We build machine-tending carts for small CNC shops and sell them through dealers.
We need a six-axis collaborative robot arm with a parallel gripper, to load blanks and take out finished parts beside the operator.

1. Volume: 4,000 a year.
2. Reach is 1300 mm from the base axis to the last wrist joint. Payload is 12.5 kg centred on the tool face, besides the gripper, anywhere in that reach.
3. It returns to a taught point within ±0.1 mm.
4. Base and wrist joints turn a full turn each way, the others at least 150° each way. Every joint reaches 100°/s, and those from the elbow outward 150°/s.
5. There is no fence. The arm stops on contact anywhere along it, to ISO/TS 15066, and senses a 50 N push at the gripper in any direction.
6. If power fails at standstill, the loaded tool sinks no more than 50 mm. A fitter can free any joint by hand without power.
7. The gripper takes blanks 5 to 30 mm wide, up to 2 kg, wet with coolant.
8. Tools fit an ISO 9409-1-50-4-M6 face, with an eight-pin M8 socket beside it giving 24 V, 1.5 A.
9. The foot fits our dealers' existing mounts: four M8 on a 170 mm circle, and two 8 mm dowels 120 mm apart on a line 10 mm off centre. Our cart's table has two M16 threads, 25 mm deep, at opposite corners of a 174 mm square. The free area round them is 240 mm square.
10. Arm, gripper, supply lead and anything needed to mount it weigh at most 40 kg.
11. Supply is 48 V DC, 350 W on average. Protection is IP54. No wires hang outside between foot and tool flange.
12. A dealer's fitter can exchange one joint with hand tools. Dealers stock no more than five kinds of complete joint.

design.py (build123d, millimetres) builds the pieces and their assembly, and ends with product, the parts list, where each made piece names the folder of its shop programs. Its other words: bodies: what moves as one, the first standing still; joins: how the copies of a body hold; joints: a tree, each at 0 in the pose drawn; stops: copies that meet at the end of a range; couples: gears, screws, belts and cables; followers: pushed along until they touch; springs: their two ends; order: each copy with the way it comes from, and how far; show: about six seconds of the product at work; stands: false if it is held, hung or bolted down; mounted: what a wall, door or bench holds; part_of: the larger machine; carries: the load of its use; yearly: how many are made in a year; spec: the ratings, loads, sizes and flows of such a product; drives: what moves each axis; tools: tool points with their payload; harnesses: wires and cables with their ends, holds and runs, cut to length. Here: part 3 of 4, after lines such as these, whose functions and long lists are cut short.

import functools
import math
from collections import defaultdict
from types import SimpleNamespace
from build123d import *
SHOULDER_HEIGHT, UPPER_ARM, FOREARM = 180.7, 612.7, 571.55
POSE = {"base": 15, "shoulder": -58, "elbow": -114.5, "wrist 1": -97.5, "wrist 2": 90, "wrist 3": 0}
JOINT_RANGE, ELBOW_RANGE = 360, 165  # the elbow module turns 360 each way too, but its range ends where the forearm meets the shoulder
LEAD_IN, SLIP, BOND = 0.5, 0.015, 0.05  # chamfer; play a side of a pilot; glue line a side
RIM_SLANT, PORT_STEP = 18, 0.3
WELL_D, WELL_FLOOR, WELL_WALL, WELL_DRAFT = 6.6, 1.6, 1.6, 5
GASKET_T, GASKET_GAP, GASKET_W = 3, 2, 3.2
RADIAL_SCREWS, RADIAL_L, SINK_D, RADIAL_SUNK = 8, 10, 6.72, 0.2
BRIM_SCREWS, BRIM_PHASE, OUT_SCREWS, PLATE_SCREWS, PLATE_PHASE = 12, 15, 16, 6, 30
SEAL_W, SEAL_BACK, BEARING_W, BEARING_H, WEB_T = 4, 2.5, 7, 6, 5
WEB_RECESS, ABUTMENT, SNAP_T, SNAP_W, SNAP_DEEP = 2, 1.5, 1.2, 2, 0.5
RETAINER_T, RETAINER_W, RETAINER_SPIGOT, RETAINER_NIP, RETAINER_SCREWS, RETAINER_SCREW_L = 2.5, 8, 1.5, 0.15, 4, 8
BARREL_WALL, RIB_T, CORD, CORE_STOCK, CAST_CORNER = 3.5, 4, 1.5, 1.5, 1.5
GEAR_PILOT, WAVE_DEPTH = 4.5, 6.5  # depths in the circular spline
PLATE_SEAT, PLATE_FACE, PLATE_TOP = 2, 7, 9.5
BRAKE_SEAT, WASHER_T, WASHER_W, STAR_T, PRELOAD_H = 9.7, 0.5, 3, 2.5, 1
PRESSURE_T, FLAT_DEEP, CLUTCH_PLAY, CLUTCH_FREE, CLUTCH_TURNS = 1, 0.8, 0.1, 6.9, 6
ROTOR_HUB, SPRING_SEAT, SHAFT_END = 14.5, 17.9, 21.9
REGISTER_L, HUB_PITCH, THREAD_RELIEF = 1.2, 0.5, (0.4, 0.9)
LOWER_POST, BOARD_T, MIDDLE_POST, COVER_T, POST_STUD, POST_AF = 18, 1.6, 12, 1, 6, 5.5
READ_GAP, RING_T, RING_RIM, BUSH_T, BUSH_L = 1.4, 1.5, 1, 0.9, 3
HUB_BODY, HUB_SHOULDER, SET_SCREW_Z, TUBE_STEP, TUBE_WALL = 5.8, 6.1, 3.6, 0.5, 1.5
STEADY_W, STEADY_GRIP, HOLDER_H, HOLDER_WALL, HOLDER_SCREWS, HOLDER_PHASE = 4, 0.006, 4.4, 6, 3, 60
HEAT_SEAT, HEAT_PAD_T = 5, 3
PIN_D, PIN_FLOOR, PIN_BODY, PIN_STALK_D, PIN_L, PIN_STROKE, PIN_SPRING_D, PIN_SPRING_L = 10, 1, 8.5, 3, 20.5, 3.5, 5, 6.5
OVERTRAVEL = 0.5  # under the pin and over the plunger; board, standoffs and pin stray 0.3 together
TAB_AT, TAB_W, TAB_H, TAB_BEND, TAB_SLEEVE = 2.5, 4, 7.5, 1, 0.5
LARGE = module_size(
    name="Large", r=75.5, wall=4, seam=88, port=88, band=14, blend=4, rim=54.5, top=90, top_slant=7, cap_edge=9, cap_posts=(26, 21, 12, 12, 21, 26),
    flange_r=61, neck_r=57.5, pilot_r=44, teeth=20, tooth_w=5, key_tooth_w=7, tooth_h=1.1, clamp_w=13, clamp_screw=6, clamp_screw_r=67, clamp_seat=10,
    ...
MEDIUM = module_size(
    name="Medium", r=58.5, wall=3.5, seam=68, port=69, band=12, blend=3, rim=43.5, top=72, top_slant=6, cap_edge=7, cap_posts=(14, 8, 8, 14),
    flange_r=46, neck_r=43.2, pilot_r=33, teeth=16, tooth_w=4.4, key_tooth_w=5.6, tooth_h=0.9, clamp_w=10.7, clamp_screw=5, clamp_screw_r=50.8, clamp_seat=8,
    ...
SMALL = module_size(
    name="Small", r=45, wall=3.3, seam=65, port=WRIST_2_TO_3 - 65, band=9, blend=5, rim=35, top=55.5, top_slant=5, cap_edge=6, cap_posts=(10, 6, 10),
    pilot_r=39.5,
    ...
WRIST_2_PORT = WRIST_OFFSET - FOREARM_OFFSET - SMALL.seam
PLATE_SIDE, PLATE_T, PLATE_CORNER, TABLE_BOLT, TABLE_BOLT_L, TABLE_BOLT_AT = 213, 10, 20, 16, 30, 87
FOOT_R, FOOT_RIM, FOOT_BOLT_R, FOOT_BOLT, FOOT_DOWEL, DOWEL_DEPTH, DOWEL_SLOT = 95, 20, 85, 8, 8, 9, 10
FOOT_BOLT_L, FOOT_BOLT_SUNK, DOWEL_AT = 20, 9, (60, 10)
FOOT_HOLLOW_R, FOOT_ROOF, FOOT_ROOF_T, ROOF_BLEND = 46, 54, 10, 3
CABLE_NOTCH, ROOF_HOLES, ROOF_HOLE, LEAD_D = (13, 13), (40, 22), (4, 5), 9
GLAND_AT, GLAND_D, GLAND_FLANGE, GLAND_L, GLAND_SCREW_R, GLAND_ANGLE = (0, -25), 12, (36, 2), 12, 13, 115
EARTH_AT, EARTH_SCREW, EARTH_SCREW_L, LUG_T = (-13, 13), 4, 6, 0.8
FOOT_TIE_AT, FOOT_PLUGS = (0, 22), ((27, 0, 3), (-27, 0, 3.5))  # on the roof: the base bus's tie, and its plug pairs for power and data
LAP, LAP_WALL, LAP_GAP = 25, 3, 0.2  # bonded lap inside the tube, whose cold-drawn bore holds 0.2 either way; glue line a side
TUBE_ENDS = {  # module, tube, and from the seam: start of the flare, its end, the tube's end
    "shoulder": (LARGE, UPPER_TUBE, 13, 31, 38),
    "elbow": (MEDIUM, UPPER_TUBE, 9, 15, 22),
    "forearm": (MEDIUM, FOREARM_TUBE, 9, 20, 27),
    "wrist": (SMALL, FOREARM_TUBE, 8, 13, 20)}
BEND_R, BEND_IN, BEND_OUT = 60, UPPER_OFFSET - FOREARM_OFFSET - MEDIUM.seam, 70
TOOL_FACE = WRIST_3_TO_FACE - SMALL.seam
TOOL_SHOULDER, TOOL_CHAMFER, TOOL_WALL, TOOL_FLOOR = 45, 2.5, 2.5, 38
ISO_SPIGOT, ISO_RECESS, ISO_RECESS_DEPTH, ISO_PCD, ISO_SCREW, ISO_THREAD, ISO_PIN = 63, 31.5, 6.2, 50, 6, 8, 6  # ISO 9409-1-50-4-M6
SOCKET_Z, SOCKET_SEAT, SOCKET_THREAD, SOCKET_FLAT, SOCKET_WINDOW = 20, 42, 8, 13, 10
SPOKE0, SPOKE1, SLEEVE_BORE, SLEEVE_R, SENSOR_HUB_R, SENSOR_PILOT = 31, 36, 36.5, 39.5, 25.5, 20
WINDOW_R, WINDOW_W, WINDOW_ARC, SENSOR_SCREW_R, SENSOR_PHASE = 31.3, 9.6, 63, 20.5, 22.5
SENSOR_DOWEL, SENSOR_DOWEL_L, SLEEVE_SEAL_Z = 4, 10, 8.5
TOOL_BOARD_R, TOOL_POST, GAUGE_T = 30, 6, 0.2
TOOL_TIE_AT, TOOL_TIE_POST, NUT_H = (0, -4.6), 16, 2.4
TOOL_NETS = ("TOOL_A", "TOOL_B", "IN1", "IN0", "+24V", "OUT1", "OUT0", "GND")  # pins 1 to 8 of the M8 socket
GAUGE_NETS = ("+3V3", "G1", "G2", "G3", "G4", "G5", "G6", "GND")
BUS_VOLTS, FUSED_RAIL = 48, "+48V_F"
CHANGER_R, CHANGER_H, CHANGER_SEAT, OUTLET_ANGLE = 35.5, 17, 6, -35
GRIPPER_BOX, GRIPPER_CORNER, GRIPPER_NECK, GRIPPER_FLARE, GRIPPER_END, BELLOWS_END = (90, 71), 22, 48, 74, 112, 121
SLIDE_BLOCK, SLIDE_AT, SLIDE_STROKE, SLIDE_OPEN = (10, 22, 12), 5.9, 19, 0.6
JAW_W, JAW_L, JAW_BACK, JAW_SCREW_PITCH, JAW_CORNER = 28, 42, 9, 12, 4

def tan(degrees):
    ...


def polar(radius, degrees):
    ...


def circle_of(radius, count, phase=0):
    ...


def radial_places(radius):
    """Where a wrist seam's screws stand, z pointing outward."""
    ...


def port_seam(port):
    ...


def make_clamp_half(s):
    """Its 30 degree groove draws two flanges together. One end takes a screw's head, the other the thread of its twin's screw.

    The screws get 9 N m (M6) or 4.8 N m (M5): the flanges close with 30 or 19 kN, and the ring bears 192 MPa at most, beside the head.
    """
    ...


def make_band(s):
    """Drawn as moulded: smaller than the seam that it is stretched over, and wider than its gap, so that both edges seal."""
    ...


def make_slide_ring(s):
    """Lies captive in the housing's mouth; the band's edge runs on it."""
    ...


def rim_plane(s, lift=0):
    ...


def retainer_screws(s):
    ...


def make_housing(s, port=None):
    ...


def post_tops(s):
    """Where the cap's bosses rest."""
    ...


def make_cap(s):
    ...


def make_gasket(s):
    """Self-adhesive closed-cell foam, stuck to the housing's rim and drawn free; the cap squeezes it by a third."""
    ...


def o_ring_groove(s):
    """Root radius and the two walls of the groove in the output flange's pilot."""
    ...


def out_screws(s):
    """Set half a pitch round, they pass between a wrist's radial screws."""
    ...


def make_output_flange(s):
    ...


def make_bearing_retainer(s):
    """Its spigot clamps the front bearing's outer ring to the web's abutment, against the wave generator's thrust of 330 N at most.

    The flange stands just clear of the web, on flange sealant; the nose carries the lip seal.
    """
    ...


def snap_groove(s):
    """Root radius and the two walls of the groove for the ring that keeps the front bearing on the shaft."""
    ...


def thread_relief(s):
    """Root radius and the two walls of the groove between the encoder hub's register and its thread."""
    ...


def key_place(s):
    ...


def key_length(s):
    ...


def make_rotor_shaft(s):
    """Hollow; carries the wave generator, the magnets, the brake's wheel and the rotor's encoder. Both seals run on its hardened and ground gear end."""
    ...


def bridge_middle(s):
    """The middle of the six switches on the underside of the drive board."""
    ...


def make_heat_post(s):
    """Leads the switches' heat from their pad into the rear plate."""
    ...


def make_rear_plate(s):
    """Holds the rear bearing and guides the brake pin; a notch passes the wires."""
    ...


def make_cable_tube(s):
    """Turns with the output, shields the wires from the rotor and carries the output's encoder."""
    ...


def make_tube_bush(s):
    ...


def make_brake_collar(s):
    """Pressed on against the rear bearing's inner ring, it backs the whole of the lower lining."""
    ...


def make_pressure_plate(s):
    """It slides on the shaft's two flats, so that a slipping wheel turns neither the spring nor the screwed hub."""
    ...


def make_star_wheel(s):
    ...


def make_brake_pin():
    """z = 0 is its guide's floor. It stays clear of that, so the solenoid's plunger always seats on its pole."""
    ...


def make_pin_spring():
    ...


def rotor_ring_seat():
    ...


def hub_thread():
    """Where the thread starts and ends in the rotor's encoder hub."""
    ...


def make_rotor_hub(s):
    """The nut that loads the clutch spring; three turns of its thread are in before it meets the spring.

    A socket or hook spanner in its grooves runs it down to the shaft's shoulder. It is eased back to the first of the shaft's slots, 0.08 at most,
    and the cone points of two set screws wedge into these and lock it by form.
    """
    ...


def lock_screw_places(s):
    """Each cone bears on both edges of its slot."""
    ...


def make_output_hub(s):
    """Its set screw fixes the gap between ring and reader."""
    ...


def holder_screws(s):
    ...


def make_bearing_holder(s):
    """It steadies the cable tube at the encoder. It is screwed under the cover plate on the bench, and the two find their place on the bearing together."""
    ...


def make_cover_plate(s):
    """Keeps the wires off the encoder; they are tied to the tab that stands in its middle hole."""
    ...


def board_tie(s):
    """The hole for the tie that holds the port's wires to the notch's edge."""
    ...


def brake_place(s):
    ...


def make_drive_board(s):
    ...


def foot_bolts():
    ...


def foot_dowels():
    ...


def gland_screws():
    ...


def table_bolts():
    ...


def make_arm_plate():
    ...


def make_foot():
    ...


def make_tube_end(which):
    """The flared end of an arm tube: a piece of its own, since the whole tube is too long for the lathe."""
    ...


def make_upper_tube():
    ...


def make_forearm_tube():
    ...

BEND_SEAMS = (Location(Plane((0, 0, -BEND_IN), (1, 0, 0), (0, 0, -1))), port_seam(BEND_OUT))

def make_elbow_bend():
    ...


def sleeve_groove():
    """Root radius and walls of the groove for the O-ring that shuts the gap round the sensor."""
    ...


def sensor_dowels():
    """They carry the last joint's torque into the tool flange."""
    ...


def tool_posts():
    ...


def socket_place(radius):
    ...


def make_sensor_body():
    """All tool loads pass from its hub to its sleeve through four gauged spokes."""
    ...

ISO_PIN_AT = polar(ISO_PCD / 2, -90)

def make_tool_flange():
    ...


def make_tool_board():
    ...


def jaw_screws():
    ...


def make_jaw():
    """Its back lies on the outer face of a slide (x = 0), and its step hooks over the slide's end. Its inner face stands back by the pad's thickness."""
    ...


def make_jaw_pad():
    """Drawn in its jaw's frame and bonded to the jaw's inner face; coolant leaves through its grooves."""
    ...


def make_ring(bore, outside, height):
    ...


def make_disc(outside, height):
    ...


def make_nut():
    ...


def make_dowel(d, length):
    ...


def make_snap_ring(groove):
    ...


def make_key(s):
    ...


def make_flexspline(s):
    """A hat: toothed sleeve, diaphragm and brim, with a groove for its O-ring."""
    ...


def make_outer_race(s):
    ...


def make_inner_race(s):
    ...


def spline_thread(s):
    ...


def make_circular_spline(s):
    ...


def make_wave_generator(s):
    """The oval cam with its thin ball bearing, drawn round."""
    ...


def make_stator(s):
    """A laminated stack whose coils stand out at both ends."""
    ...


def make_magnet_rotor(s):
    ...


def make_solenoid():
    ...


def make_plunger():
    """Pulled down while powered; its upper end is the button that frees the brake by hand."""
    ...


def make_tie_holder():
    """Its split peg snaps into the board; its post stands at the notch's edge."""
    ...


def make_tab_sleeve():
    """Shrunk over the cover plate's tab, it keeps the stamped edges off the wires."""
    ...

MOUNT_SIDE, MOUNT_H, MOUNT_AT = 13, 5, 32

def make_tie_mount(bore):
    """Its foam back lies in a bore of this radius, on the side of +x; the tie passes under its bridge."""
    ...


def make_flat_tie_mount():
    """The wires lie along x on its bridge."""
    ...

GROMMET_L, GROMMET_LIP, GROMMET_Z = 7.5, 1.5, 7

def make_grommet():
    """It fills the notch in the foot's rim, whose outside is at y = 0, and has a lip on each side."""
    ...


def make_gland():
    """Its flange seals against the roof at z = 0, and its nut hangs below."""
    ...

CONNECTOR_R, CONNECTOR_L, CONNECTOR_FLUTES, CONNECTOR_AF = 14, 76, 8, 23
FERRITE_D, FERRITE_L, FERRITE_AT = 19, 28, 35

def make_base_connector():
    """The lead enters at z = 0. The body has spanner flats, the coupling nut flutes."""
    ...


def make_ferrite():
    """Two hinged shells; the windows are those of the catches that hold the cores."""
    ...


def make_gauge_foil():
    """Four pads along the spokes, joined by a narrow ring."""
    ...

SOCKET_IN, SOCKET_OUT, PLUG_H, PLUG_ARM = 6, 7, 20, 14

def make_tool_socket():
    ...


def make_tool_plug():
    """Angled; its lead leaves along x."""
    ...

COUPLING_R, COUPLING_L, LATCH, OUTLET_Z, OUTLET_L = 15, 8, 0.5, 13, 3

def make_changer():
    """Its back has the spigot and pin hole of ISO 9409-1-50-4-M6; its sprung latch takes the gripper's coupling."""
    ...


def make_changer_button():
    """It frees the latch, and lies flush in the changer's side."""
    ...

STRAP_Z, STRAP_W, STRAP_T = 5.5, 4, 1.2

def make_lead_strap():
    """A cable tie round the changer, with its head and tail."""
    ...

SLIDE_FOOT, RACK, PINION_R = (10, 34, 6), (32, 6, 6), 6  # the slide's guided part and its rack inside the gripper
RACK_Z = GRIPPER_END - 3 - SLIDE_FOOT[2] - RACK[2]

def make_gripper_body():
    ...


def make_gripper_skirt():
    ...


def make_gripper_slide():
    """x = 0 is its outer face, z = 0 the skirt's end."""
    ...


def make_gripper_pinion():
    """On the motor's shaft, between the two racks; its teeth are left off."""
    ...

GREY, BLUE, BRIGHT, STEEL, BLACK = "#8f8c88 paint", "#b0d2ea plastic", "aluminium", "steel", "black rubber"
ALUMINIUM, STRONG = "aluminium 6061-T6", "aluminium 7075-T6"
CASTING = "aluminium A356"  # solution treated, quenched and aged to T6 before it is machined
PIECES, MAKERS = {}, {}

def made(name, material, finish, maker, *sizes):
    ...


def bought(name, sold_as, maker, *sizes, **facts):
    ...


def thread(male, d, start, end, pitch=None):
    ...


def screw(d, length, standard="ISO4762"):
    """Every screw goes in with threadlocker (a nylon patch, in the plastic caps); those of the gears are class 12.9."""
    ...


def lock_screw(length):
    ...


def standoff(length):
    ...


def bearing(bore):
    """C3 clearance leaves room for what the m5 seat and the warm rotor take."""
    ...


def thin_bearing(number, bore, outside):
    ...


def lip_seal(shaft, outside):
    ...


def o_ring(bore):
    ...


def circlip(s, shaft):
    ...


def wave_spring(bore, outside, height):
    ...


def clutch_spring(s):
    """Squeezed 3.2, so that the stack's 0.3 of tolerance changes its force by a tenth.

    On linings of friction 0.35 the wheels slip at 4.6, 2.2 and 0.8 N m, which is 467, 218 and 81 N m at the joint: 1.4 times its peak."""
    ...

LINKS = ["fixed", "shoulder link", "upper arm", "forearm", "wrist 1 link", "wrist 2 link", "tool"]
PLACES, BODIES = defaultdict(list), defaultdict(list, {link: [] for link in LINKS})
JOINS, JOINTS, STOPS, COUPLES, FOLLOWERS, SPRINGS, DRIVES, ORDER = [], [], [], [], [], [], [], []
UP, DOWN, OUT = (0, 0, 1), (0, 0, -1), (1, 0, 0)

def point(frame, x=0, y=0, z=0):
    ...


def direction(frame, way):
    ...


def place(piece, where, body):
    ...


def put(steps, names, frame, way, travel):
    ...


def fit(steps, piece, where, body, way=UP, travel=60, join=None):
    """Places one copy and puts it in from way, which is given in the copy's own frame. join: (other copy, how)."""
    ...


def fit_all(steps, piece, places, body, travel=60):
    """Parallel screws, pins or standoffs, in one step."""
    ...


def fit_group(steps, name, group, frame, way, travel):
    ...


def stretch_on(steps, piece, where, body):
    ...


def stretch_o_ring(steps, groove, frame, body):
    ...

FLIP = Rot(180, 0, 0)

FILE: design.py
def build_module(joint, s, frame, phase, case, output, housing):
    """One joint module. case and output are the links of its housing and of its output flange; phase is the flange's angle in the housing."""
    m = SimpleNamespace(joint=joint, s=s, frame=frame, case=case, output=output, steps=[])
    at = lambda z, x=0, y=0: frame * Pos(x, y, z)
    turned, rotor, pin, steps, size = frame * Rot(0, 0, phase), f"{joint} rotor", f"{joint} brake pin", m.steps, s.name
    m.seam = turned * Pos(0, 0, -s.seam)

    # motor
    m.housing = fit(steps, housing, frame, case)
    motor = f"frameless servo motor {2 * s.stator_r:.0f} x {s.stack}, 48 V, {s.motor_nm[0]} N m rated at {s.amps} A, {s.motor_nm[1]} N m peak"
    m.stator = fit(steps, bought(f"{size} stator", motor, make_stator, s, material="copper", finish="copper", grams=s.motor_grams[0]),
                   at(s.stack0), case, UP, 120, (m.housing, "glue"))
    front = [place(ring, at(s.front), body) for ring, body in zip(bearing(s.front_d), (rotor, case))]
    put(steps, front, frame, DOWN, 70)

    # rotor, built and balanced on the bench, where its brake's slip is measured. The rear bearing floats against a wave spring
    bench = []
    shaft = fit(bench, made(f"{size} rotor shaft", "steel C45", STEEL, make_rotor_shaft, s), frame, rotor)
    magnets = fit(bench, bought(f"{size} magnet rotor", motor, make_magnet_rotor, s, material="steel C45", finish="nickel", grams=s.motor_grams[1]),
                  at(s.stack0), rotor, UP, 70, (shaft, "glue"))
    rear = [place(ring, at(s.rear), body) for ring, body in zip(bearing(s.nose_d), (rotor, case))]
    put(bench, rear, frame, UP, 70)
    JOINS.extend([rings[0], shaft, "press"] for rings in (front, rear))
    fit(bench, wave_spring(s.nose_d + 7, s.nose_d + 2 * BEARING_H - 0.3, PRELOAD_H), at(s.rear + BEARING_W), case)
    m.plate = fit(bench, made(f"{size} rear plate", ALUMINIUM, BRIGHT, make_rear_plate, s), at(s.rear), case, UP, 80)
    fit(bench, made(f"{size} brake collar", "steel C45", STEEL, make_brake_collar, s), at(s.rear + BEARING_W), rotor, join=(shaft, "press"))
    across = s.nose_d + 2 * WASHER_W
    washer = bought(f"Friction washer {s.nose_d}", f"resin-bonded friction washer {s.nose_d} x {across} x {WASHER_T}", make_ring, s.nose_d, across, WASHER_T,
                    material="phenolic laminate", finish="dark brown plastic")
    lining = fit(bench, washer, at(s.star - WASHER_T), rotor)
    wheel = f"{joint} brake wheel"
    star = fit(bench, made(f"{size} star wheel", "steel C45", "blackened steel", make_star_wheel, s), at(s.star) * Rot(0, 0, s.pin_angle + 180 / s.arms[0]), wheel)
    fit(bench, washer, at(s.star + STAR_T), rotor)
    fit(bench, made(f"{size} pressure plate", "stainless steel 304", "stainless steel", make_pressure_plate, s), at(s.pressure), rotor)
    fit(bench, clutch_spring(s), at(s.pressure + PRESSURE_T), rotor)
    ring = bought(f"Encoder ring {s.pole_pairs}", f"nonius magnet ring on a steel back, {s.pole_pairs} and {s.pole_pairs - 1} pole pairs, {s.ring[1]} x {s.ring[0]} x {RING_T}",
                  make_ring, *s.ring, RING_T, material="stainless steel 430", finish="dark brown plastic")
    group = []
    hub = fit(group, made(f"{size} rotor encoder hub", ALUMINIUM, BRIGHT, make_rotor_hub, s), at(s.rear + ROTOR_HUB), rotor)
    fit(group, ring, at(s.rear + rotor_ring_seat()), rotor, join=(hub, "glue"))
    fit_group(bench, f"{joint} rotor encoder", group, frame, UP, 60)
    PIECES[f"{size} rotor shaft"]["threads"] = [thread(True, s.brake_d, (0, 0, s.rear + SHAFT_END), (0, 0, thread_relief(s)[2]), HUB_PITCH)]
    PIECES[f"{size} rotor encoder hub"]["threads"] = [thread(False, s.brake_d, *((0, 0, z) for z in hub_thread()), HUB_PITCH)]
    for where in lock_screw_places(s):
        fit(bench, lock_screw(s.set_screw_l), frame * where, rotor, UP, 20)

    # It goes in on a guide mandrel and is pressed through the front bearing, which a sleeve backs. Snap ring and retainer then locate it both ways
    fit_group(steps, rotor, bench, frame, UP, 180)
    fit_all(steps, screw(s.plate_screw, s.plate_screw_l), [at(s.rear + PLATE_FACE, *p) for p in circle_of(s.plate_screw_r, PLATE_SCREWS, PLATE_PHASE)], case)
    fit(steps, bought(f"Snap ring {s.front_d}", f"circlip without lugs for a shaft, {s.front_d} x {SNAP_T}", make_snap_ring, snap_groove(s)[0],
                      material="spring steel", finish="blackened steel", flexible=True), at(s.front - SNAP_T), rotor, DOWN, 70)
    group = []
    retainer = fit(group, made(f"{size} bearing retainer", ALUMINIUM, BRIGHT, make_bearing_retainer, s), frame, case)
    fit(group, lip_seal(s.front_d, s.front_d + 7), at(s.front - SEAL_BACK) * FLIP, case, UP, 20, (retainer, "press"))
    fit_group(steps, f"{joint} retainer", group, frame, DOWN, 70)
    fit_all(steps, screw(3, RETAINER_SCREW_L, "ISO10642"), [at(s.retainer, *p) * FLIP for p in retainer_screws(s)], case)
    key = place(bought(f"Key {s.key}", f"parallel key DIN 6885 A {s.key} x {s.key} x {key_length(s)}", make_key, s, material="steel C45", finish=STEEL), frame * key_place(s), rotor)
    steps.append({"put": [key], "path": [direction(frame, (s.key, 0, 0)), direction(frame, (0, 0, -40))]})  # once the nose has passed the seal
    JOINS.append([key, shaft, "press"])

    # gear and output
    unit, gear = f"strain wave reducer, high-torque hat type, size {s.gear}, 101:1, with crossed roller bearing", {}
    parts = (("flexspline", make_flexspline, frame, case), ("roller bearing inner race", make_inner_race, turned, output), ("circular spline", make_circular_spline, turned, output),
             ("roller bearing outer race", make_outer_race, frame, case), ("wave generator", make_wave_generator, frame, rotor))
    for (name, maker, where, body), grams in zip(parts, s.gear_grams):
        gear[name] = place(bought(f"{size} {name}", unit, maker, s, material="alloy steel 42CrMo4", finish=STEEL, grams=grams), where, body)
    PIECES[f"{size} circular spline"]["threads"] = [thread(False, s.gear_screw, (*p, s.spline), (*p, s.spline + spline_thread(s))) for p in out_screws(s)]
    group = [{"put": list(gear.values())}]
    fit(group, o_ring(s.brim_ring), at(s.brim - 0.4 * CORD), case, UP, 20)
    fit_group(steps, f"{joint} gear", group, frame, DOWN, 70)
    fit_all(steps, screw(s.gear_screw, s.brim_screw_l), [at(s.brim - s.race_w, *p) * FLIP for p in circle_of(s.brim_screw_r, BRIM_SCREWS, BRIM_PHASE)], case)
    fit(steps, circlip(s, s.nose_d), at(s.wave - s.clip_t), rotor, DOWN, 30)
    fit(steps, made(f"{size} slide ring", "acetal (POM)", "light grey plastic", make_slide_ring, s), at(s.mouth), case, DOWN, 30)
    group = []
    m.flange = fit(group, made(f"{size} output flange", STRONG, BRIGHT, make_output_flange, s), turned, output)
    fit(group, lip_seal(s.nose_d, s.nose_seal), at(s.spline + GEAR_PILOT - SEAL_W), output, UP, 20, (m.flange, "press"))
    stretch_o_ring(group, o_ring_groove(s), frame, output)
    tube = fit(group, made(f"{size} cable tube", "stainless steel 304", "stainless steel", make_cable_tube, s), at(s.tube0), output, UP, 30, (m.flange, "glue"))
    fit_group(steps, f"{joint} output", group, frame, DOWN, 160)
    fit_all(steps, screw(s.gear_screw, s.out_screw_l), [turned * Pos(*p, s.head_seat) * FLIP for p in out_screws(s)], output, 30)

    # brake pin
    brake = frame * brake_place(s) * Pos(0, 0, s.rear + PIN_FLOOR)
    spring = fit(steps, made("Brake pin spring", "spring steel", STEEL, make_pin_spring), brake, case)
    brake_pin = fit(steps, made("Brake pin", "steel C45", "blackened steel", make_brake_pin), brake, pin)

    # board and output encoder. The rings' poles are 1.5 wide at most: across the board, at the other reader, a ring's field is under a thousandth of that reader's own
    if s.heat_d:  # a wrist's board loses under 1 W, and needs none
        post = fit(steps, made(f"{size} heat post", ALUMINIUM, BRIGHT, make_heat_post, s), at(s.rear + HEAT_SEAT, *bridge_middle(s)), case, join=(m.plate, "glue"))
        pad = bought(f"Gap pad {s.heat_d}", f"soft thermal gap pad {s.heat_d} x {HEAT_PAD_T}, 6 W/m K, self-adhesive", make_disc, s.heat_d, HEAT_PAD_T, material="silicone", finish="grey rubber")
        fit(steps, pad, at(s.board - HEAT_PAD_T, *bridge_middle(s)), case, join=(post, "glue"))
    posts = [frame * Rot(0, 0, angle) * Pos(s.post_r, 0, 0) for angle in s.post_angles]
    fit_all(steps, standoff(LOWER_POST), [p * Pos(0, 0, s.rear + PLATE_FACE) for p in posts], case)
    group, core = [], f"{joint} brake plunger"
    coil = "push solenoid 12 V 27 ohm for board mounting; pulsed at 0.45 A, 1 N at 3.5 mm and 6 N seated; held at 0.22 A (1.3 W, continuous), 1.4 N seated"
    m.board = fit(group, made(f"{size} drive board", "FR4", "green plastic", make_drive_board, s), at(s.board), case)
    seat = frame * brake_place(s) * Pos(0, 0, s.board + BOARD_T)
    solenoid = place(bought("Brake solenoid", coil, make_solenoid, material="mild steel S235", finish="zinc steel", grams=9), seat, case)
    plunger = place(bought("Solenoid plunger", coil, make_plunger, material="mild steel S235", finish=STEEL, grams=2), seat, core)
    put(group, [solenoid, plunger], frame, UP, 20)
    JOINS.append([solenoid, m.board, "solder"])
    m.holder = fit(group, bought("Tie holder", "push-mount cable tie holder for a 3.5 mm hole", make_tie_holder, material="PA6", finish="black plastic", flexible=True),
                   at(s.board + BOARD_T, *board_tie(s)), case, UP, 20, (m.board, "snap"))
    fit_group(steps, f"{joint} board", group, frame, UP, 70)
    fit_all(steps, standoff(MIDDLE_POST), [p * Pos(0, 0, s.board + BOARD_T) for p in posts], case)
    group, hub_at = [], at(s.output_hub) * Rot(0, 0, SET_SCREW_ANGLE)
    hub = fit(group, made(f"{size} output encoder hub", ALUMINIUM, BRIGHT, make_output_hub, s), hub_at, output)
    fit(group, ring, hub_at, output, DOWN, 10, (hub, "glue"))
    rings = [place(ring, at(s.output_hub + HUB_SHOULDER), body) for ring, body in zip(thin_bearing(*s.steady), (output, case))]
    put(group, rings, frame, UP, 20)
    JOINS.append([rings[0], hub, "press"])
    fit_group(steps, f"{joint} output encoder", group, frame, UP, 60)
    fit(steps, screw(3, s.set_screw_l, "ISO4026"), hub_at * Pos(s.tube_seat - SLIP + s.set_screw_l, 0, SET_SCREW_Z) * Rot(0, 90, 0), output, UP, 10)
    fit(steps, made(f"{size} tube bush", "PA6", "black plastic", make_tube_bush, s), at(s.tube1), output, join=(tube, "glue"))
    group = []
    m.cover = fit(group, made(f"{size} cover plate", "stainless steel 304", "stainless steel", make_cover_plate, s), at(s.cover), case)
    fit(group, made(f"Bearing holder {s.steady[2]}", ALUMINIUM, BRIGHT, make_bearing_holder, s), at(s.cover - HOLDER_H), case, DOWN, 20)
    fit_all(group, screw(3, 5, "ISO7380"), [at(s.cover + COVER_T, *p) for p in holder_screws(s)], case, 30)
    m.tab = fit(group, bought("Tab sleeve", "heat-shrink end cap 6 to 2, adhesive-lined", make_tab_sleeve, material="TPE", finish=BLACK), at(s.cover), case, UP, 20, (m.cover, "glue"))
    fit_group(steps, f"{joint} cover", group, frame, UP, 60)
    for length in sorted(set(s.cap_posts)):
        fit_all(steps, standoff(length), [p * Pos(0, 0, s.cover + COVER_T) for p, own in zip(posts, s.cap_posts) if own == length], case)

    # motion: base and shoulder carry their own housings round
    backward = LINKS.index(case) > LINKS.index(output)
    axis, reach = direction(frame, UP if backward or s is MEDIUM else DOWN), ELBOW_RANGE if s is MEDIUM else JOINT_RANGE
    on, moves = (output, case) if backward else (case, output)
    JOINTS.append({"name": joint, "type": "hinge", "on": on, "moves": moves, "at": point(frame), "axis": axis, "range": [-reach - POSE[joint], reach - POSE[joint]]})
    JOINTS.append({"name": rotor, "type": "hinge", "on": case, "moves": rotor, "at": point(frame), "axis": axis})
    JOINTS.append({"name": wheel, "type": "hinge", "on": rotor, "moves": wheel, "at": point(at(s.star)), "axis": axis, "holds_by": [lining, star]})
    JOINTS.append({"name": core, "type": "slide", "on": case, "moves": core, "at": point(seat), "axis": direction(frame, UP), "range": [0, PIN_STROKE + OVERTRAVEL]})
    JOINTS.append({"name": pin, "type": "slide", "on": case, "moves": pin, "at": point(brake), "axis": direction(frame, UP), "range": [0, PIN_STROKE]})
    FOLLOWERS.append({"joint": pin, "between": [brake_pin, plunger], "toward": 1})
    STOPS.extend({"joint": core, "at": end, "between": [plunger, solenoid]} for end in (0, PIN_STROKE + OVERTRAVEL))
    STOPS.append({"joint": pin, "at": PIN_STROKE, "between": [brake_pin, m.board]})
    SPRINGS.append({"copy": spring, "from": [case, point(brake)], "to": [pin, point(brake, z=PIN_SPRING_L)]})
    COUPLES.append({"follows": rotor, "drive": joint, "ratio": -GEAR_RATIO if backward else GEAR_RATIO, "between": [gear["wave generator"], gear["circular spline"]], "unit": True})
    DRIVES.append({"joint": joint, "by": [m.stator, magnets], "rated": s.rated, "peak": s.peak, "speed": s.speed, "brake": True})
    return m


def close_seam(s, seam, body):
    """Two clamp halves and their screws, or a wrist's radial screws; then the band is stretched over them."""
    if s.clamped:
        halves = [seam * Rot(0, 0, turn) for turn in (0, 180)]
        for half in halves:
            fit(ORDER, made(f"{s.name} clamp half", ALUMINIUM, BRIGHT, make_clamp_half, s), half, body, (0, 1, 0), 25)
        for half in halves:
            fit(ORDER, screw(s.clamp_screw, 2 * s.clamp_seat), half * Pos(s.clamp_screw_r, s.clamp_seat, 0) * Rot(-90, 0, 0), body)
    else:
        for where in radial_places(s.band_r - RADIAL_SUNK):
            fit(ORDER, screw(3, RADIAL_L, "ISO10642"), seam * where, body, UP, 15)
    stretch_on(ORDER, made(f"{s.name} seam band", "rubber NBR", BLACK, make_band, s), seam, body)


def build_tube(name, maker, body, first, first_seam, second, second_seam):
    """Both ends are bonded in a jig that sets their distance and twist. Gives the tie mount in each, with the place of the wires on it."""
    group, mounts, (across, wall) = [], [], TUBE_ENDS[first][1]
    bore = across / 2 - wall - LAP_WALL
    mount = bought(f"{name} tie mount", f"self-adhesive cable tie mount {MOUNT_SIDE} x {MOUNT_SIDE}", make_tie_mount, bore, material="PA6", finish="black plastic")
    tube = fit(group, made(name, "aluminium 6063-T6", BRIGHT, maker), first_seam * Pos(0, 0, TUBE_ENDS[first][-1]), body)
    for which, seam in ((first, first_seam), (second, second_seam)):
        end = fit(group, made(f"{which.capitalize()} tube end", ALUMINIUM, BRIGHT, make_tube_end, which), seam, body, DOWN, 40, (tube, "glue"))
        copy = place(mount, seam * Pos(0, 0, MOUNT_AT), body)
        group.append({"put": [copy], "path": [direction(seam, (-bore / 2, 0, 0)), direction(seam, (0, 0, -2 * MOUNT_AT))]})
        JOINS.append([copy, end, "glue"])
        mounts.append((copy, seam * Pos(bore - 1.5 * MOUNT_H, 0, MOUNT_AT)))
    fit_group(ORDER, name.lower(), group, first_seam, UP, 40)
    return mounts


# ---------------------------------------------------------------- the chain of frames
GEAR_RATIO, SET_SCREW_ANGLE = 101, 245
FOOT = Pos(0, 0, TABLE_BOLT_L) * Rot(0, 0, -POSE["base"])  # z = 0 is at the tips of the bolts, in the cart's table
BASE = Pos(0, 0, TABLE_BOLT_L + SHOULDER_HEIGHT) * Rot(0, 0, 90)
SHOULDER_PHASE = POSE["shoulder"] - 90
SHOULDER = BASE * port_seam(LARGE.port) * Pos(0, 0, LARGE.seam) * Rot(0, 0, SHOULDER_PHASE)
ELBOW = SHOULDER * Pos(UPPER_ARM, 0, 0) * Rot(0, 0, 180)

large_housing, small_housing = (made(f"{s.name} housing", CASTING, GREY, make_housing, s) for s in (LARGE, SMALL))
base = build_module("base", LARGE, BASE, -90 - POSE["base"], "shoulder link", "fixed", large_housing)
shoulder = build_module("shoulder", LARGE, SHOULDER, -SHOULDER_PHASE, "upper arm", "shoulder link", large_housing)
elbow = build_module("elbow", MEDIUM, ELBOW, 180 + POSE["elbow"], "upper arm", "forearm", made("Medium housing", CASTING, GREY, make_housing, MEDIUM))
BEND = elbow.seam * Rot(180, 0, 0) * Pos(0, 0, BEND_IN)
WRIST_1 = BEND * Pos(FOREARM, 0, 0) * Rot(0, 0, 180)
wrist_1 = build_module("wrist 1", SMALL, WRIST_1, 90 - POSE["wrist 1"], "forearm", "wrist 1 link", small_housing)
WRIST_2 = wrist_1.seam * port_seam(WRIST_2_PORT).inverse()
wrist_2 = build_module("wrist 2", SMALL, WRIST_2, 180 - POSE["wrist 2"], "wrist 1 link", "wrist 2 link", made("Long port housing", CASTING, GREY, make_housing, SMALL, WRIST_2_PORT))
WRIST_3 = wrist_2.seam * port_seam(SMALL.port).inverse()
wrist_3 = build_module("wrist 3", SMALL, WRIST_3, -POSE["wrist 3"], "wrist 2 link", "tool", small_housing)
MODULES = [base, shoulder, elbow, wrist_1, wrist_2, wrist_3]
TOOL = wrist_3.seam * FLIP
FACE = TOOL * Pos(0, 0, TOOL_FACE)

# ---------------------------------------------------------------- plate and foot
arm_plate = fit(ORDER, made("Arm plate", ALUMINIUM, BRIGHT, make_arm_plate), FOOT * Pos(0, 0, -PLATE_T), "fixed")
table_screws = fit_all(ORDER, screw(TABLE_BOLT, TABLE_BOLT_L), [FOOT * Pos(*p) for p in table_bolts()], "fixed")
PIECES[f"Screw M{TABLE_BOLT}x{TABLE_BOLT_L}"]["hosted"] = True
for dowel in fit_all(ORDER, bought("Dowel 8x16", "ISO2338 8x16", make_dowel, FOOT_DOWEL, 16), [FOOT * Pos(*p, -DOWEL_DEPTH) for p in foot_dowels()], "fixed"):
    JOINS.append([dowel, arm_plate, "press"])
FERRITE = FOOT * Pos(0, FERRITE_AT, FERRITE_D / 2) * Rot(-90, 0, 0)
ferrite = fit(ORDER, bought("Ferrite sleeve", "snap-on ferrite sleeve for a 9 mm cable", make_ferrite, material="ferrite", finish="black plastic", grams=26),
              FERRITE, "fixed", (0, -1, 0), 40, (arm_plate, "rests"))  # it is snapped round the lead, and lies on the plate with it
GROMMET = FOOT * Pos(0, FOOT_R, 0)
grommet = fit(ORDER, bought("Lead grommet", "slit edge grommet for a 9 mm cable", make_grommet, material="rubber NBR", finish=BLACK), GROMMET, "fixed", UP, 20)
foot_steps = []
foot = fit(foot_steps, made("Foot", ALUMINIUM, BRIGHT, make_foot), FOOT, "fixed")
gland = fit(foot_steps, bought("Cable gland", "flanged cable gland for a 9 mm cable, with face seal", make_gland, material="brass C360", finish="nickel"),
            FOOT * Pos(*GLAND_AT, FOOT_ROOF), "fixed", DOWN, 80)
fit_all(foot_steps, screw(3, 6, "ISO7380"), [FOOT * Pos(*p, FOOT_ROOF - GLAND_FLANGE[1]) * FLIP for p in gland_screws()], "fixed", 70)
ROOF = FOOT * Pos(0, 0, FOOT_ROOF + FOOT_ROOF_T)
EARTH = ROOF * Pos(*EARTH_AT)
earth_screw = fit(foot_steps, screw(EARTH_SCREW, EARTH_SCREW_L), EARTH * Pos(0, 0, LUG_T), "fixed", UP, 30)
foot_mount = fit(foot_steps, bought("Foot tie mount", f"self-adhesive cable tie mount {MOUNT_SIDE} x {MOUNT_SIDE}, flat", make_flat_tie_mount, material="PA6", finish="black plastic"),
                 ROOF * Pos(*FOOT_TIE_AT) * Rot(0, 0, 90), "fixed", UP, 40, (foot, "glue"))
fit_group(ORDER, "foot", foot_steps, FOOT, UP, 40)
fit_all(ORDER, screw(FOOT_BOLT, FOOT_BOLT_L), [FOOT * Pos(*p, FOOT_RIM - FOOT_BOLT_SUNK) for p in foot_bolts()], "fixed", 110)

# ---------------------------------------------------------------- the arm, from the foot outward
for module in (base, shoulder):
    fit_group(ORDER, f"{module.joint} module", module.steps, module.frame, UP, 40)
    close_seam(LARGE, module.seam, module.output)
upper_mounts = build_tube("Upper tube", make_upper_tube, "upper arm", "shoulder", SHOULDER * port_seam(LARGE.port), "elbow", ELBOW * port_seam(MEDIUM.port))
close_seam(LARGE, SHOULDER * port_seam(LARGE.port), "upper arm")
fit_group(ORDER, "elbow module", elbow.steps, ELBOW, (-1, 0, 0), 40)
close_seam(MEDIUM, ELBOW * port_seam(MEDIUM.port), "upper arm")
bend = fit(ORDER, made("Elbow bend", CASTING, GREY, make_elbow_bend), BEND, "forearm", UP, 40)
close_seam(MEDIUM, elbow.seam, "forearm")
forearm_mounts = build_tube("Forearm tube", make_forearm_tube, "forearm", "forearm", BEND * BEND_SEAMS[1], "wrist", WRIST_1 * port_seam(SMALL.port))
close_seam(MEDIUM, BEND * BEND_SEAMS[1], "forearm")
for module, port in ((wrist_1, SMALL.port), (wrist_2, WRIST_2_PORT), (wrist_3, SMALL.port)):
    fit_group(ORDER, f"{module.joint} module", module.steps, module.frame, (-1, 0, 0), 30)
    close_seam(SMALL, module.frame * port_seam(port), module.case)

# ---------------------------------------------------------------- tool flange
TOOL_BOARD = TOOL * Pos(0, 0, SPOKE0 - TOOL_POST) * FLIP
SOCKET = TOOL * socket_place(SOCKET_SEAT)
tool_steps = []
tool_flange = fit(tool_steps, made("Tool flange", ALUMINIUM, BRIGHT, make_tool_flange), TOOL, "tool")
for dowel in fit_all(tool_steps, bought("Dowel 4x10", "ISO2338 4x10", make_dowel, SENSOR_DOWEL, SENSOR_DOWEL_L),
                     [TOOL * Pos(*p, TOOL_FLOOR + SENSOR_DOWEL_L / 2) * FLIP for p in sensor_dowels()], "tool"):
    JOINS.append([dowel, tool_flange, "press"])
sensor_steps = []
sensor = fit(sensor_steps, made("Force sensor body", STRONG, BRIGHT, make_sensor_body), TOOL, "tool")
stretch_o_ring(sensor_steps, sleeve_groove(), TOOL, "tool")
fit_group(tool_steps, "force sensor", sensor_steps, TOOL, DOWN, 60)
fit_all(tool_steps, screw(4, 14), [TOOL * Pos(*p, SPOKE0) * FLIP for p in circle_of(SENSOR_SCREW_R, 4, SENSOR_PHASE)], "tool")
gauges = fit(tool_steps, bought("Strain gauge foil", "strain gauge foil, six half bridges of 1000 ohm, with leads", make_gauge_foil, material="PET", finish="#c8862a plastic", grams=1),
             TOOL * Pos(0, 0, SPOKE0 - GAUGE_T), "tool", DOWN, join=(sensor, "glue"))
fit_all(tool_steps, standoff(TOOL_POST), [TOOL * Pos(*p, SPOKE0) * FLIP for p in tool_posts()], "tool")
board_steps = []
tool_board = fit(board_steps, made("Tool board", "FR4", "green plastic", make_tool_board), TOOL_BOARD, "tool")
tie_post = fit(board_steps, standoff(TOOL_TIE_POST), TOOL_BOARD * Pos(*TOOL_TIE_AT, BOARD_T) * Rot(0, 0, 30), "tool")
fit(board_steps, bought("Nut M3", "ISO4032 M3", make_nut, finish="zinc steel"), TOOL_BOARD * Pos(*TOOL_TIE_AT) * FLIP, "tool", UP, 20)
fit_group(tool_steps, "tool board", board_steps, TOOL_BOARD, UP, 60)
fit_all(tool_steps, screw(3, 5, "ISO7380"), [TOOL * Pos(*p, SPOKE0 - TOOL_POST - BOARD_T) * FLIP for p in tool_posts()], "tool")
tool_socket = fit(tool_steps, bought("Tool socket", "M8 panel socket, 8 pins, with leads, 30 V, 1.5 A and 2 A peak", make_tool_socket, material="brass C360", finish="nickel", grams=5,
                                     threads=[thread(True, SOCKET_THREAD, (0, 0, 0), (0, 0, -SOCKET_IN), 0.5)]), SOCKET, "tool", UP, 20)
fit_group(ORDER, "tool flange", tool_steps, TOOL, UP, 30)
close_seam(SMALL, TOOL, "tool")

# ---------------------------------------------------------------- caps
for module in MODULES:
    s, frame = module.s, module.frame
    seat = Location(rim_plane(s)) * Pos(GASKET_GAP / 2 * tan(RIM_SLANT), 0, (GASKET_GAP - GASKET_T) / 2)
    gasket = place(made(f"{s.name} cap gasket", "foam", BLACK, make_gasket, s), frame * seat, module.case)
    put(ORDER, [gasket], frame, UP, 70)
    JOINS.append([gasket, module.housing, "glue"])
    fit(ORDER, made(f"{s.name} cap", "PC-ABS", BLUE, make_cap, s), frame, module.case, UP, 70)
    fit_all(ORDER, screw(3, 6, "ISO7380"), [frame * Pos(x, y, z + WELL_FLOOR) for x, y, z in post_tops(s)], module.case, 30)

# ---------------------------------------------------------------- changer and gripper
GRIPPER = "parallel gripper with servo motor and rack, 24 V 140 N, 38 mm stroke (2FG7)"
fit(ORDER, bought("Dowel 6x10", "ISO2338 6x10", make_dowel, ISO_PIN, 10), FACE * Pos(*ISO_PIN_AT, -5), "tool", UP, 20, (tool_flange, "press"))
CHANGER = "tool changer, robot side, with sprung latch, spring contacts and lead"
changer = place(bought("Quick changer", CHANGER, make_changer, material=ALUMINIUM, finish="#20242c paint", grams=85), FACE, "tool")
button = place(bought("Changer button", CHANGER, make_changer_button, material=ALUMINIUM, finish="#2a5a9c paint", grams=5), FACE, "tool")
put(ORDER, [changer, button], FACE, UP, 60)
fit_all(ORDER, screw(ISO_SCREW, 12), [FACE * Pos(*p, CHANGER_SEAT) for p in circle_of(ISO_PCD / 2, 4, 45)], "tool", 30)
fit(ORDER, bought("Lead strap", "cable tie 4 x 280", make_lead_strap, material="PA6", finish="black plastic"), FACE * Pos(0, 0, STRAP_Z) * Rot(0, 0, OUTLET_ANGLE + 180), "tool",
    join=(changer, "tie"))
ORDER[-1] = {"put": ORDER[-1]["put"], "in_place": "tied"}
gripper = place(bought("Gripper body", GRIPPER, make_gripper_body, material=ALUMINIUM, finish=BRIGHT, grams=980), FACE, "tool")
skirt = place(bought("Gripper skirt", GRIPPER, make_gripper_skirt, material="PA6", finish="black plastic", grams=40), FACE, "tool")
FINGERS = {name: FACE * Rot(0, 0, turn) * Pos(SLIDE_AT + SLIDE_BLOCK[0] / 2, 0, BELLOWS_END) for name, turn in (("finger", 0), ("second finger", 180))}
slides = [place(bought("Gripper slide", GRIPPER, make_gripper_slide, material=ALUMINIUM, finish="black paint", grams=30,
                       threads=[thread(False, 3, (0, *p), (-8, *p)) for p in jaw_screws()]), where, name) for name, where in FINGERS.items()]
pinion = place(bought("Gripper pinion", GRIPPER, make_gripper_pinion, material="steel C45", finish=STEEL), FACE * Pos(0, 0, RACK_Z), "grip")
put(ORDER, [gripper, skirt, *slides, pinion], FACE, UP, 30)

FEED = math.radians(PINION_R)  # mm of each finger for a degree of the pinion
TRAVEL = [-SLIDE_OPEN, SLIDE_STROKE - SLIDE_OPEN]
JOINTS.append({"name": "grip", "type": "hinge", "on": "tool", "moves": "grip", "at": point(FACE, z=RACK_Z), "axis": direction(FACE, DOWN), "range": [round(t / FEED, 1) for t in TRAVEL]})
DRIVES.append({"joint": "grip", "by": [gripper, pinion], "rated": 1.7, "peak": 1.7, "speed": 2150, "brake": True})
JOINS.append([gripper, changer, "snap"])
for (name, where), slide in zip(FINGERS.items(), slides):
    group = []
    jaw = fit(group, made("Jaw", ALUMINIUM, "black paint", make_jaw), where, name)
    fit(group, made("Jaw pad", "rubber NBR", BLACK, make_jaw_pad), where, name, (-1, 0, 0), 20, (jaw, "glue"))
    fit_group(ORDER, f"{name} jaw", group, where, UP, 60)
    fit_all(ORDER, screw(3, 12), [where * Pos(JAW_BACK - 3, *p) * Rot(0, 90, 0) for p in jaw_screws()], name, 20)
    JOINTS.append({"name": name, "type": "slide", "on": "tool", "moves": name, "at": point(where), "axis": direction(where, OUT), "range": TRAVEL})
    STOPS += [{"joint": name, "at": end, "between": [slide, gripper]} for end in TRAVEL]
    COUPLES.append({"follows": name, "drive": "grip", "ratio": FEED, "between": [slide, pinion], "unit": True})
tool_plug = fit(ORDER, bought("Tool plug", "M8 angled plug, 8 pins, moulded on the changer's lead", make_tool_plug, material="PA6", finish="black plastic", grams=6,
                              threads=[thread(False, SOCKET_THREAD, (0, 0, 2), (0, 0, SOCKET_OUT), 1)]), SOCKET, "tool", UP, 20)
PIECES["Tool socket"]["threads"].append(thread(True, SOCKET_THREAD, (0, 0, 1.5), (0, 0, SOCKET_OUT), 1))


# ================================================================ wiring
# 48 V: from the control box through the M23 connector, looped from board to board through every hollow shaft; 7.3 A, and 13 A for seconds. The controller
#       plans every move within those 615 W, so no joint is asked for its full torque and its top speed at once. The lead's earth core ends on a screw in the foot.
# Fuses: the control box's electronic 12 A guards the AWG16, or two AWG20 a pole (14 A), as far as the elbow; 5 A on the elbow's board guards
#       forearm and wrists, whose thinnest wire bears 5 A; 2 A guards the tool's 24 V.
# Stop button: on the pendant. The drives brake the arm, then the control box cuts the 48 V and the pins spring in; they meet a turning wheel only if power fails.
# 12 V: made on each drive board, 0.6 A, for its gate drivers and brake solenoid, and only while its second processor allows it.
# 5 V: made on each drive board, 1 A, for its encoder readers; from it 3.3 V, 0.15 A, for processors, amplifiers and transceivers.
# 24 V: made on the tool board, 1.5 A and 2 A peak, for the gripper, through the M8 socket.
# Motors: each on J5 of its own board, 16, 12 or 3.6 A rated, and 17.5, 12 or 4.5 A at the joint's peak torque. Their windings (0.25 N m/A on the
#       large joints, 0.167 on the others) reach top speed on 48 V. Solenoids and readers are soldered to that board.
# Data: one RS-485 pair, looped like the 48 V: screened in the lead, and twisted on its own from there to the tool, with a lay of 15. The 48 V wires are
#       twisted red with black, with a lay of 50. The force sensor's gauges reach J4 of the tool board.
# Twist: each bus is tied with its joint at the controller's zero, the middle of its range. The straight stretch from tab to flange alone bears the turn each way:
#       154 long in base and shoulder, 2340 degrees a metre on wire for 2550; 113 long in the wrists, 3200 on wire for 3440.
HARNESSES = []
DATA_WIRE = "AWG28 PTFE torsion"
ARM_WIRE, SHAFT_WIRE, FOREARM_WIRE, WRIST_WIRE = (16, 1), (20, 2), (20, 1), (24, 1)  # gauge, and wires a pole; two are laid together and soldered into the XT30's cup as one
PLUG_LEADS = {"Large": (70, 75, 60, 75, 95), "Medium": (65, 60, 62, 50, 90), "Small": (40, 42, 32, 33, 61)}  # free lengths to J1 ... J5


def held(frame, at, along, **how):
    return {**how, "at": point(frame, *at), "along": direction(frame, along)}


def outlet(copy, frame, at, out, by, **more):
    return {"on": copy, "by": by, "at": point(frame, *at), "out": direction(frame, out), **more}


def over_plug(m, k, start, share=0.3):
    """A point of the arch from start down into the k-th plug of a module's board."""
    (x, y), high = m.s.plug_at[k], 21 if m.s is SMALL else 28
    return point(m.frame, x + share * (start[0] - x), y + share * (start[1] - y), m.s.board + BOARD_T + high)


def board_side(label, m, first, tie, approach):
    """One end of a bus: two plugs, and the tie at which their pairs part."""
    ends = {f"{label} {kind}": {"board": m.board, "ref": f"J{first + k}"} for k, kind in enumerate(("power", "data"))}
    runs = [{"via": [label, PLUG_LEADS[m.s.name][first - 1 + k], over_plug(m, first - 1 + k, tie[0]), end], "cover": "twisted"} for k, end in enumerate(ends)]
    return SimpleNamespace(label=label, ends=ends, holds={label: held(m.frame, tie[0], UP, tie=tie[1])}, runs=runs, way=[point(m.frame, *p) for p in approach])


def shaft_side(label, m):
    s = m.s
    return board_side(label, m, 1, ((0, 0, s.cover + TAB_H - 3), m.tab), [(0, 0, s.rear), (0, 0, s.flange_end)])


def port_side(label, m):
    s = m.s
    return board_side(label, m, 3, ((s.tie_x, s.notch / 2 - 4, s.board + BOARD_T + 4), m.holder), [(s.bus_x, s.notch / 4, s.board / 3)])


def closed_after(step, side):
    """This end is threaded through its shaft or side port as the seam closes, and is then tied and plugged."""
    for item in (*side.ends.values(), *side.holds.values()):
        item["after"] = step
    return side


def tool_side(label):
    """The wires are tied to the post on the tool board, so that the last joint's twist ends there and not in the plugs."""
    ends = {f"{label} {kind}": {"board": tool_board, "ref": f"J{k + 1}"} for k, kind in enumerate(("power", "data"))}
    tie = held(TOOL_BOARD, (0, 0, BOARD_T + TOOL_TIE_POST - 2), UP, tie=tie_post)
    return SimpleNamespace(label=label, ends=ends, holds={label: tie}, runs=[{"via": [label, length, end], "cover": "twisted"} for end, length in zip(ends, (19, 22))], way=[])


def foot_plugs(label, toward, other, **more):
    """One half of each plug pair that lies on the foot's roof; its wires leave along y."""
    return {f"{label} {kind}": outlet(foot, ROOF, at, (0, toward, 0), by, row=direction(ROOF, OUT), mates=f"{other}.{label} {kind}", **more)
            for kind, by, at in zip(("power", "data"), ("XT30", "JST SM 2"), FOOT_PLUGS)}


def foot_side(label):
    """The base bus is tied down and plugged to the lead here, so that the lead's cores take no twist, and the bus is changed with the foot in place."""
    ends = foot_plugs(label, 1, "Base lead")
    runs = [{"via": [label, 50, point(ROOF, x / 2, 33, 7), end], "cover": "twisted"} for end, (x, *_) in zip(ends, FOOT_PLUGS)]
    return SimpleNamespace(label=label, ends=ends, holds={label: held(ROOF, (*FOOT_TIE_AT, MOUNT_H + 2), (0, 1, 0), tie=foot_mount)}, runs=runs, way=[])


def bus_wires(a, b, size, amps):
    gauge, count = size
    power = [[net, a[k], b[k], f"AWG{gauge} PTFE torsion {colour}", round(amps / count, 2)] for k, (net, colour) in enumerate((("+48V", "red"), ("GND", "black"))) for _ in range(count)]
    return [*power, ["BUS_A", a[2], b[2], f"{DATA_WIRE} white", 0.05], ["BUS_B", a[3], b[3], f"{DATA_WIRE} black", 0.05]]


def bus_pins(side):
    return [f"{end}.{pin}" for end in side.ends for pin in (1, 2)]


def loom(name, after, a, b, runs, size, amps):
    HARNESSES.append({"name": name, "after": after, "ends": a.ends | b.ends, "holds": a.holds | b.holds, "wires": bus_wires(bus_pins(a), bus_pins(b), size, amps),
                      "runs": [*runs, *a.runs, *b.runs]})


def bus(name, after, a, b, length, size, amps):
    loom(name, after, a, b, [{"via": [a.label, length, *a.way, *b.way[::-1], b.label], "cover": "twisted"}], size, amps)


def tube_bus(name, a, before, mounts, b, lengths, size, amps):
    """It is tied into both ends of its tube before the tube is fitted."""
    runs = [{"via": via, "cover": "twisted"} for via in ([a.label, lengths[0], *a.way, *before, "first mount"], ["first mount", lengths[1], "second mount"],
                                                         ["second mount", lengths[2], *b.way[::-1], b.label])]
    loom(name, mounts[1][0], a, b, runs, size, amps)
    for label, (copy, where) in zip(("first mount", "second mount"), mounts):
        HARNESSES[-1]["holds"][label] = held(where, (0, 0, 0), UP, tie=copy)


CONNECTOR = Rot(0, 0, -POSE["base"]) * Pos(-95, 165, CONNECTOR_R) * Rot(0, 0, 160) * Rot(0, 90, 0)  # over the cart's edge behind the foot
connector = fit(ORDER, bought("Base connector", "M23 cable connector, 6 pins, 28 A", make_base_connector, material="zinc", finish="nickel", grams=120), CONNECTOR, "fixed", (-1, 0, 0), 40)
tails = foot_plugs("foot", -1, "Base bus", fitted_in_place=True)
CORES = [("+48V", "1", "foot power.1", "red", 1.3, 7.3), ("GND", "2", "foot power.2", "black", 1.3, 7.3), ("PE", "3", "earth.1", "green-yellow", 1.3, 0),
         ("BUS_A", "4", "foot data.1", "white", 0.14, 0.05), ("BUS_B", "5", "foot data.2", "black", 0.14, 0.05)]  # net, pin, where the core ends, colour, mm2, amps
HARNESSES.append({  # the pair's screen goes on through pin 6 and is earthed in the control box only
    "name": "Base lead", "after": earth_screw,
    "ends": {"supply": outlet(connector, CONNECTOR, (0, 0, 0), DOWN, "M23 6", drawn=connector, fitted_in_place=True),
             "jacket": held(ROOF, (*GLAND_AT, 1), UP, by="strip"),
             "earth": outlet(earth_screw, EARTH, (0, 0, 0), (*polar(1, -80), 0), "ring M4", row=direction(EARTH, UP)), **tails},
    "holds": {"grommet": held(GROMMET, (0, -GROMMET_L / 2, GROMMET_Z), (0, 1, 0), by=grommet, after="@foot"),
              "ferrite": held(FERRITE, (0, 0, FERRITE_L / 2), UP, by=ferrite, after="@foot"), "gland": held(FOOT, (*GLAND_AT, FOOT_ROOF - 1), UP, by=gland)},
    "runs": [["supply", 144, point(FOOT, -25, 140, -2), "grommet", 42.5, "ferrite", 103, point(FOOT, 0, -15, 19), "gland", 12, "jacket"],
             ["jacket", 37, point(ROOF, -3, -18, 13), "earth"],
             *({"via": ["jacket", 52, point(ROOF, x / 2, -31, 13), end], "cover": "twisted"} for end, (x, *_) in zip(tails, FOOT_PLUGS))],
    "cables": [{"kind": "3x1.3 + 2x0.14 hybrid cable with a screened twisted pair", "d": LEAD_D, "from": "supply", "to": "jacket",
                "cores": [[net, pin, pin, f"{colour} {area} mm2", amps] for net, pin, _, colour, area, amps in CORES]}],
    "wires": [[net, f"jacket.{pin}", end, f"{area} mm2 {colour}", amps] for net, pin, end, colour, area, amps in CORES]})
bus("Base bus", foot_mount, foot_side("foot"), closed_after("@base module", shaft_side("in", base)), 190, SHAFT_WIRE, 7.3)
bus("Shoulder bus", "@shoulder module", port_side("out", base), shaft_side("in", shoulder), 219, SHAFT_WIRE, 7.3)
tube_bus("Upper arm bus", closed_after("@upper tube", port_side("out", shoulder)), [], upper_mounts, closed_after("@elbow module", port_side("in", elbow)),
         (129, 396, 122), ARM_WIRE, 7.3)
tube_bus("Forearm bus", closed_after("@forearm tube", shaft_side("out", elbow)), [point(BEND, 25, 0, -22)], forearm_mounts,
         closed_after("@wrist 1 module", port_side("in", wrist_1)), (272, 387, 99), FOREARM_WIRE, 3.2)
HARNESSES[-1]["wires"][0][0] = f"{FUSED_RAIL}>+48V"
bus("Wrist 2 bus", "@wrist 2 module", shaft_side("out", wrist_1), port_side("in", wrist_2), 180, WRIST_WIRE, 2.5)
bus("Wrist 3 bus", "@wrist 3 module", shaft_side("out", wrist_2), port_side("in", wrist_3), 164, WRIST_WIRE, 1.8)
bus("Tool bus", "@tool board", closed_after("@tool flange", shaft_side("out", wrist_3)), tool_side("in"), 124, WRIST_WIRE, 1)
HARNESSES[-1]["runs"][0]["via"].pop(-2)

for m, size in zip(MODULES, ("AWG14", "AWG14", "AWG16", "AWG22", "AWG22", "AWG22")):
    s = m.s
    rise = (s.lead_x + 3, -s.notch / 5, s.board)
    HARNESSES.append({
        "name": f"{m.joint.capitalize()} motor leads", "after": m.stator,
        "ends": {"stator": outlet(m.stator, m.frame, (s.lead_x, 0, s.rear - 1), UP, "lead", row=direction(m.frame, (0, 1, 0))), "plug": {"board": m.board, "ref": "J5", "after": f"@{m.joint} cover"}},
        "runs": [["stator", PLUG_LEADS[s.name][4], point(m.frame, *rise), over_plug(m, 4, rise, 0.5), "plug"]],
        "wires": [[net, f"stator.{k}", f"plug.{k}", f"{size} silicone {colour}", s.amps] for k, (net, colour) in enumerate(zip("UVW", ("yellow", "green", "blue")), 1)]})

COLOURS = ("white", "brown", "green", "yellow", "grey", "pink", "blue", "red")  # pins 1 to 8 of an M8 lead
TOOL_AMPS = [1.5 if net in ("+24V", "GND") else 0.05 for net in TOOL_NETS]
HARNESSES.append({
    "name": "Socket leads", "after": tool_socket,
    "ends": {"socket": outlet(tool_socket, SOCKET, (0, 0, -SOCKET_IN), DOWN, "lead", pitch=0.8), "plug": {"board": tool_board, "ref": "J3", "fitted_in_place": True}},
    "runs": [["socket", 33, point(TOOL_BOARD, 0, 19, 16), "plug"]],
    "wires": [[net, f"socket.{k}", f"plug.{k}", f"AWG26 PTFE {colour}", amps] for k, (net, colour, amps) in enumerate(zip(TOOL_NETS, COLOURS, TOOL_AMPS), 1)]})
HARNESSES.append({
    "name": "Gauge leads", "after": "@tool board",
    "ends": {"foil": outlet(gauges, TOOL, (0, WINDOW_R + 2, SPOKE0 - GAUGE_T), DOWN, "lead", pitch=0.65), "plug": {"board": tool_board, "ref": "J4"}},
    "runs": [["foil", 35, point(TOOL_BOARD, -2, -28, 15), "plug"]],
    "wires": [[net, f"foil.{k}", f"plug.{k}", f"AWG32 PTFE {colour}", 0.02] for k, (net, colour) in enumerate(zip(GAUGE_NETS, COLOURS), 1)]})
OUTLET = FACE * Rot(0, 0, OUTLET_ANGLE)
HARNESSES.append({
    "name": "Gripper lead",
    "ends": {"plug": outlet(tool_socket, SOCKET, (PLUG_ARM, 0, PLUG_H - 5.5), UP, "M8 8", drawn=tool_plug, exit=direction(SOCKET, OUT)),
             "changer": outlet(changer, OUTLET, (CHANGER_R + OUTLET_L, 0, OUTLET_Z), OUT, "lead")},
    "runs": [["plug", 115, point(OUTLET, 72, -15, -27), point(OUTLET, 76, 0, -8), point(OUTLET, 60, 0, 10), "changer"]],
    "cables": [{"kind": "8x0.14 cable", "d": 4.5, "from": "plug", "to": "changer",
                "cores": [[net, str(k), str(k), colour, amps] for k, (net, colour, amps) in enumerate(zip(TOOL_NETS, COLOURS, TOOL_AMPS), 1)]}]})


def copies(name):
    piece = MAKERS[name]()
    return [where * piece for where in PLACES[name]]


if __name__ == "__main__":
    assembly = Compound(children=[
        *copies("Large housing"),  # Large housing
        *copies("Large stator"),  # Large stator
        *copies("Bearing 6807 inner ring"),  # Bearing 6807 inner ring
        *copies("Bearing 6807 outer ring"),  # Bearing 6807 outer ring
        *copies("Large rotor shaft"),  # Large rotor shaft
        *copies("Large magnet rotor"),  # Large magnet rotor
        *copies("Bearing 6806 inner ring"),  # Bearing 6806 inner ring
        *copies("Bearing 6806 outer ring"),  # Bearing 6806 outer ring
        *copies("Wave spring 42x1"),  # Wave spring 42x1
        *copies("Large rear plate"),  # Large rear plate
        *copies("Large brake collar"),  # Large brake collar
        *copies("Friction washer 30"),  # Friction washer 30
        *copies("Large star wheel"),  # Large star wheel
        *copies("Large pressure plate"),  # Large pressure plate
        *copies("Clutch spring 38"),  # Clutch spring 38
        *copies("Large rotor encoder hub"),  # Large rotor encoder hub
        *copies("Encoder ring 64"),  # Encoder ring 64
        *copies("Cone point screw M3x8"),  # Cone point screw M3x8
        *copies("Screw M3x10"),  # Screw M3x10
        *copies("Snap ring 35"),  # Snap ring 35
        *copies("Large bearing retainer"),  # Large bearing retainer
        *copies("Lip seal 35x42"),  # Lip seal 35x42
        *copies("Countersunk screw M3x8"),  # Countersunk screw M3x8
        *copies("Key 5"),  # Key 5
        *copies("Large flexspline"),  # Large flexspline
        *copies("Large roller bearing inner race"),  # Large roller bearing inner race
        *copies("Large circular spline"),  # Large circular spline
        *copies("Large roller bearing outer race"),  # Large roller bearing outer race
        *copies("Large wave generator"),  # Large wave generator
        *copies("O ring 120"),  # O ring 120
        *copies("Screw M5x30"),  # Screw M5x30
        *copies("Circlip 30"),  # Circlip 30
        *copies("Large slide ring"),  # Large slide ring
        *copies("Large output flange"),  # Large output flange
        *copies("Lip seal 30x37"),  # Lip seal 30x37
        *copies("O ring 81"),  # O ring 81
        *copies("Large cable tube"),  # Large cable tube
        *copies("Screw M5x12"),  # Screw M5x12
        *copies("Brake pin spring"),  # Brake pin spring
        *copies("Brake pin"),  # Brake pin
        *copies("Large heat post"),  # Large heat post
        *copies("Gap pad 20"),  # Gap pad 20
        *copies("Standoff 18"),  # Standoff 18
        *copies("Large drive board"),  # Large drive board
        *copies("Brake solenoid"),  # Brake solenoid
        *copies("Solenoid plunger"),  # Solenoid plunger
        *copies("Tie holder"),  # Tie holder
        *copies("Standoff 12"),  # Standoff 12
        *copies("Large output encoder hub"),  # Large output encoder hub
        *copies("Bearing 6705 inner ring"),  # Bearing 6705 inner ring
        *copies("Bearing 6705 outer ring"),  # Bearing 6705 outer ring
        *copies("Set screw M3x8"),  # Set screw M3x8
        *copies("Large tube bush"),  # Large tube bush
        *copies("Large cover plate"),  # Large cover plate
        *copies("Bearing holder 32"),  # Bearing holder 32
        *copies("Button screw M3x5"),  # Button screw M3x5
        *copies("Tab sleeve"),  # Tab sleeve
        *copies("Standoff 21"),  # Standoff 21
        *copies("Standoff 26"),  # Standoff 26
        *copies("Medium housing"),  # Medium housing
        *copies("Medium stator"),  # Medium stator
        *copies("Medium rotor shaft"),  # Medium rotor shaft
        *copies("Medium magnet rotor"),  # Medium magnet rotor
        *copies("Bearing 6805 inner ring"),  # Bearing 6805 inner ring
        *copies("Bearing 6805 outer ring"),  # Bearing 6805 outer ring
        *copies("Wave spring 37x1"),  # Wave spring 37x1
        *copies("Medium rear plate"),  # Medium rear plate
        *copies("Medium brake collar"),  # Medium brake collar
        *copies("Friction washer 25"),  # Friction washer 25
        *copies("Medium star wheel"),  # Medium star wheel
        *copies("Medium pressure plate"),  # Medium pressure plate
        *copies("Clutch spring 33"),  # Clutch spring 33
        *copies("Medium rotor encoder hub"),  # Medium rotor encoder hub
        *copies("Encoder ring 32"),  # Encoder ring 32
        *copies("Cone point screw M3x6"),  # Cone point screw M3x6
        *copies("Snap ring 30"),  # Snap ring 30
        *copies("Medium bearing retainer"),  # Medium bearing retainer
        *copies("Key 4"),  # Key 4
        *copies("Medium flexspline"),  # Medium flexspline
        *copies("Medium roller bearing inner race"),  # Medium roller bearing inner race
        *copies("Medium circular spline"),  # Medium circular spline
        *copies("Medium roller bearing outer race"),  # Medium roller bearing outer race
